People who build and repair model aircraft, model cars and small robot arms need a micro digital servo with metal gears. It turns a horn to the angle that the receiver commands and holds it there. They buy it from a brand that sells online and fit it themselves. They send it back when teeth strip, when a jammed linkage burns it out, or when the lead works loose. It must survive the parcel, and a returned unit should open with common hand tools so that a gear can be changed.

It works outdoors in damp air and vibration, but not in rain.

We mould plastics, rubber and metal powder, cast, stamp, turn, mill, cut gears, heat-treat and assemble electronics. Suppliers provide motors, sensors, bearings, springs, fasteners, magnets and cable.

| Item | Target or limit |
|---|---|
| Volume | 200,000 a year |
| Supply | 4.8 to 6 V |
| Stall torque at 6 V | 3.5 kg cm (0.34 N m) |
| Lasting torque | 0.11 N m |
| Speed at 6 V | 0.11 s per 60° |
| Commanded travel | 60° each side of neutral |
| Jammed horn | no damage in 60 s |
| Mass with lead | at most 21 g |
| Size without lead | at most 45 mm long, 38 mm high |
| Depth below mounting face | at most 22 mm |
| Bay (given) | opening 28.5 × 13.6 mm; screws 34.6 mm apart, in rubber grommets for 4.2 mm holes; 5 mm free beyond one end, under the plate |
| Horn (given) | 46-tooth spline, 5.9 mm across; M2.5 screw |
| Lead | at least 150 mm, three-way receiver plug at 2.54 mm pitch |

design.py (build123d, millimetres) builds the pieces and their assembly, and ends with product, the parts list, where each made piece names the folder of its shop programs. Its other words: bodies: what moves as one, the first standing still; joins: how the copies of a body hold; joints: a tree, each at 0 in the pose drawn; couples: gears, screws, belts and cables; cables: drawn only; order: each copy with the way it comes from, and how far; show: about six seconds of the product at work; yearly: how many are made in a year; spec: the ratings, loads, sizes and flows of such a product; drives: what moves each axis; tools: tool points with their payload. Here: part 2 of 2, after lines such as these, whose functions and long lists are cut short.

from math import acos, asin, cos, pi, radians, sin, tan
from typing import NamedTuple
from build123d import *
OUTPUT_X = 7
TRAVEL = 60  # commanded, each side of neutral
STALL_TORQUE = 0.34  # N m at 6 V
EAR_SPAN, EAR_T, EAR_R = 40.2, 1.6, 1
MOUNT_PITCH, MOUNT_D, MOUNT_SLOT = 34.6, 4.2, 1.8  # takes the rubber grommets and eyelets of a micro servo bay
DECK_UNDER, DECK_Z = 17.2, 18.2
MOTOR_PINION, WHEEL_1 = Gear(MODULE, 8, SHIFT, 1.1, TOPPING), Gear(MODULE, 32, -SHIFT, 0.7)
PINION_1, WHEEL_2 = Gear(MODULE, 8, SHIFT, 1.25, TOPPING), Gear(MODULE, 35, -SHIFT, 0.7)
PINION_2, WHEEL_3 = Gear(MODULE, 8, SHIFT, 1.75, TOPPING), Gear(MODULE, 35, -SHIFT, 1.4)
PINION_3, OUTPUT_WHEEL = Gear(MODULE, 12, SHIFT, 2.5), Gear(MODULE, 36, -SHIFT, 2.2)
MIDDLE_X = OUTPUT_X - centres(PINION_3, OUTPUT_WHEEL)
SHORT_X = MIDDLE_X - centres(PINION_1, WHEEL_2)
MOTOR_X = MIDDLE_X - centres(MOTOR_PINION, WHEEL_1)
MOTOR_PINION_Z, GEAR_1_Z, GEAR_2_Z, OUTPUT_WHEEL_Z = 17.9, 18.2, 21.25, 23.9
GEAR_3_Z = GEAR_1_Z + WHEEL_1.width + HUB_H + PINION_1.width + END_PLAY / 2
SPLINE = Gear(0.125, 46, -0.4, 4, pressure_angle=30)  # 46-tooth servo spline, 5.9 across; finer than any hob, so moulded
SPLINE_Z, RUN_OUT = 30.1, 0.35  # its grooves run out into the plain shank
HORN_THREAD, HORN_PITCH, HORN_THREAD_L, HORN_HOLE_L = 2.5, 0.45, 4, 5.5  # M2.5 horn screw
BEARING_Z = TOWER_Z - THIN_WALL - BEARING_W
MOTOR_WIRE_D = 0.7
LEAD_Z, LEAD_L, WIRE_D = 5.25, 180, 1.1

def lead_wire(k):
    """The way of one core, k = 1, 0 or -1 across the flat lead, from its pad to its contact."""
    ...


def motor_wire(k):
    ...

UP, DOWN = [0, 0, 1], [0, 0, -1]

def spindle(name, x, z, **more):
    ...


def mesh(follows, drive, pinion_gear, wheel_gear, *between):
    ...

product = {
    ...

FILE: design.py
    "joins": [
        # Two light push fits that only centre: the closed case shuts both in, and the motor's flats take its torque
        ["Motor-1", "Middle case-1", "press"], ["Bearing outer ring-1", "Top cover-1", "press"],
        ["Label-1", "Top cover-1", "glue"],  # self-adhesive film
        ["Potentiometer-1", "Control board-1", "solder"],
        ["Fuse-1", "Control board-1", "solder"],
        ["Motor pinion-1", "Motor shaft-1", "press"],
        ["Middle pin-1", "Middle case-1", "press"], ["Short pin-1", "Middle case-1", "press"],
    ],
    "joints": [
        spindle("output", OUTPUT_X, BEARING_Z, range=[-TRAVEL, TRAVEL]),  # as commanded; the stop lug meets its blocks at 90 each way
        spindle("third gear", MIDDLE_X, GEAR_3_Z),
        spindle("second gear", SHORT_X, GEAR_2_Z),
        spindle("first gear", MIDDLE_X, GEAR_1_Z),
        spindle("rotor", MOTOR_X, DECK_UNDER),
    ],
    "couples": [
        mesh("third gear", "output", PINION_3, OUTPUT_WHEEL, "Third gear-1", "Output shaft-1"),
        mesh("second gear", "third gear", PINION_2, WHEEL_3, "Second gear-1", "Third gear-1"),
        mesh("first gear", "second gear", PINION_1, WHEEL_2, "First gear-1", "Second gear-1"),
        mesh("rotor", "first gear", MOTOR_PINION, WHEEL_1, "Motor pinion-1", "First gear-1"),
    ],
    "drives": [{"joint": "output", "by": ["Motor-1", "Motor shaft-1"], "rated": 0.11, "peak": STALL_TORQUE, "speed": 545, "brake": False}],
    "tools": [{"on": "Output shaft-1", "at": [OUTPUT_X, 0, SPLINE_Z + SPLINE.width], "payload_kg": 3.5}],
    # Rails: V+, 4.8 to 6 V and 1.4 A at stall, from the receiver by plug (3 A) and red core to J1.2 and on through resettable fuse F1, back by the brown core from J1.1;
    #        +3V3, 10 mA, from regulator U2 to controller U1 and the potentiometer.
    # Command: pulses on the orange core to J1.3, through R1 to U1.
    # Motor: H-bridge Q1 to Q4 (5 A), its high side driven by Q5 and Q6, to M1 and the two motor wires.
    # Position: the potentiometer's legs stand in the board (RV1), its wiper on U1's converter.
    "cables": [
        {"d": WIRE_D, "finish": "#5a2c22 plastic", "through": lead_wire(1)},
        {"d": WIRE_D, "finish": "#d8242a plastic", "through": lead_wire(0)},
        {"d": WIRE_D, "finish": "#f58220 plastic", "through": lead_wire(-1)},
        {"d": MOTOR_WIRE_D, "finish": "#d8242a plastic", "through": motor_wire(1)},
        {"d": MOTOR_WIRE_D, "finish": "black plastic", "through": motor_wire(-1)},
    ],
    "order": [
        {"put": ["Middle case-1"]},
        {"put": ["Middle pin-1", "Short pin-1"], "from": UP, "travel": 10},  # pressed home while the empty case stands on an anvil under its deck
        {"group": "motor", "steps": [{"put": ["Motor-1", "Motor shaft-1"]}, {"put": ["Motor pinion-1"], "from": UP, "travel": 5}]},
        {"put": ["@motor"], "from": DOWN, "travel": 20},
        # The potentiometer is set to the middle of its track, so that the coupler's upper slot lies across the case
        {"group": "sensor", "steps": [{"put": ["Potentiometer-1", "Potentiometer shaft-1"]}, {"put": ["Coupler-1"], "from": UP, "travel": 4}]},
        {"put": ["@sensor"], "from": DOWN, "travel": 20},
        # The board comes with fuse and lead soldered in, and with strain relief and plug on the lead; these two are placed below
        {"group": "board", "steps": [{"put": ["Control board-1"]}, {"put": ["Fuse-1"], "from": UP, "travel": 5}]},
        {"put": ["@board"], "from": DOWN, "travel": 12},
        {"put": ["First gear-1"], "from": UP, "travel": 14},
        {"put": ["Second gear-1"], "from": UP, "travel": 12},
        {"put": ["Third gear-1"], "from": UP, "travel": 10},
        {"put": ["Output shaft-1"], "from": UP, "travel": 14},  # its lug toward the lead's end
        # The bearing is pressed to its shoulder by the outer ring, and then slides over the spline with the cover
        {"group": "top", "steps": [{"put": ["Top cover-1"]}, {"put": ["Bearing inner ring-1", "Bearing outer ring-1"], "from": DOWN, "travel": 12}]},
        {"put": ["@top"], "from": UP, "travel": 18},
        {"put": ["Strain relief-1"], "from": DOWN, "travel": 8},
        {"put": ["Bottom cover-1"], "from": DOWN, "travel": 12},
        {"put": [f"Case screw-{n}" for n in (1, 2, 3, 4)], "from": DOWN, "travel": 26},
        {"put": ["Label-1"], "from": UP, "travel": 10},
        {"put": ["Plug-1", "Plug contact-1", "Plug contact-2", "Plug contact-3"], "from": UP, "travel": 10},
    ],
    "show": [{"move": {"output": TRAVEL}, "seconds": 1.2}, {"move": {"output": -TRAVEL}, "seconds": 2}, {"move": {"output": TRAVEL / 2}, "seconds": 1.2},
             {"move": {"output": -TRAVEL / 2}, "seconds": 0.8}, {"move": {"output": 0}, "seconds": 0.8}],
    "spec": {"grams": 17.5, "volts": 6, "size": [EAR_SPAN, None, SPLINE_Z + SPLINE.width],
             "mates": [["Output shaft-1", f"M{HORN_THREAD}"], ["Top cover-1", f"holes {MOUNT_PITCH}"]],
             "loads": [{"joint": "output", "newton_metres": STALL_TORQUE}]},
}
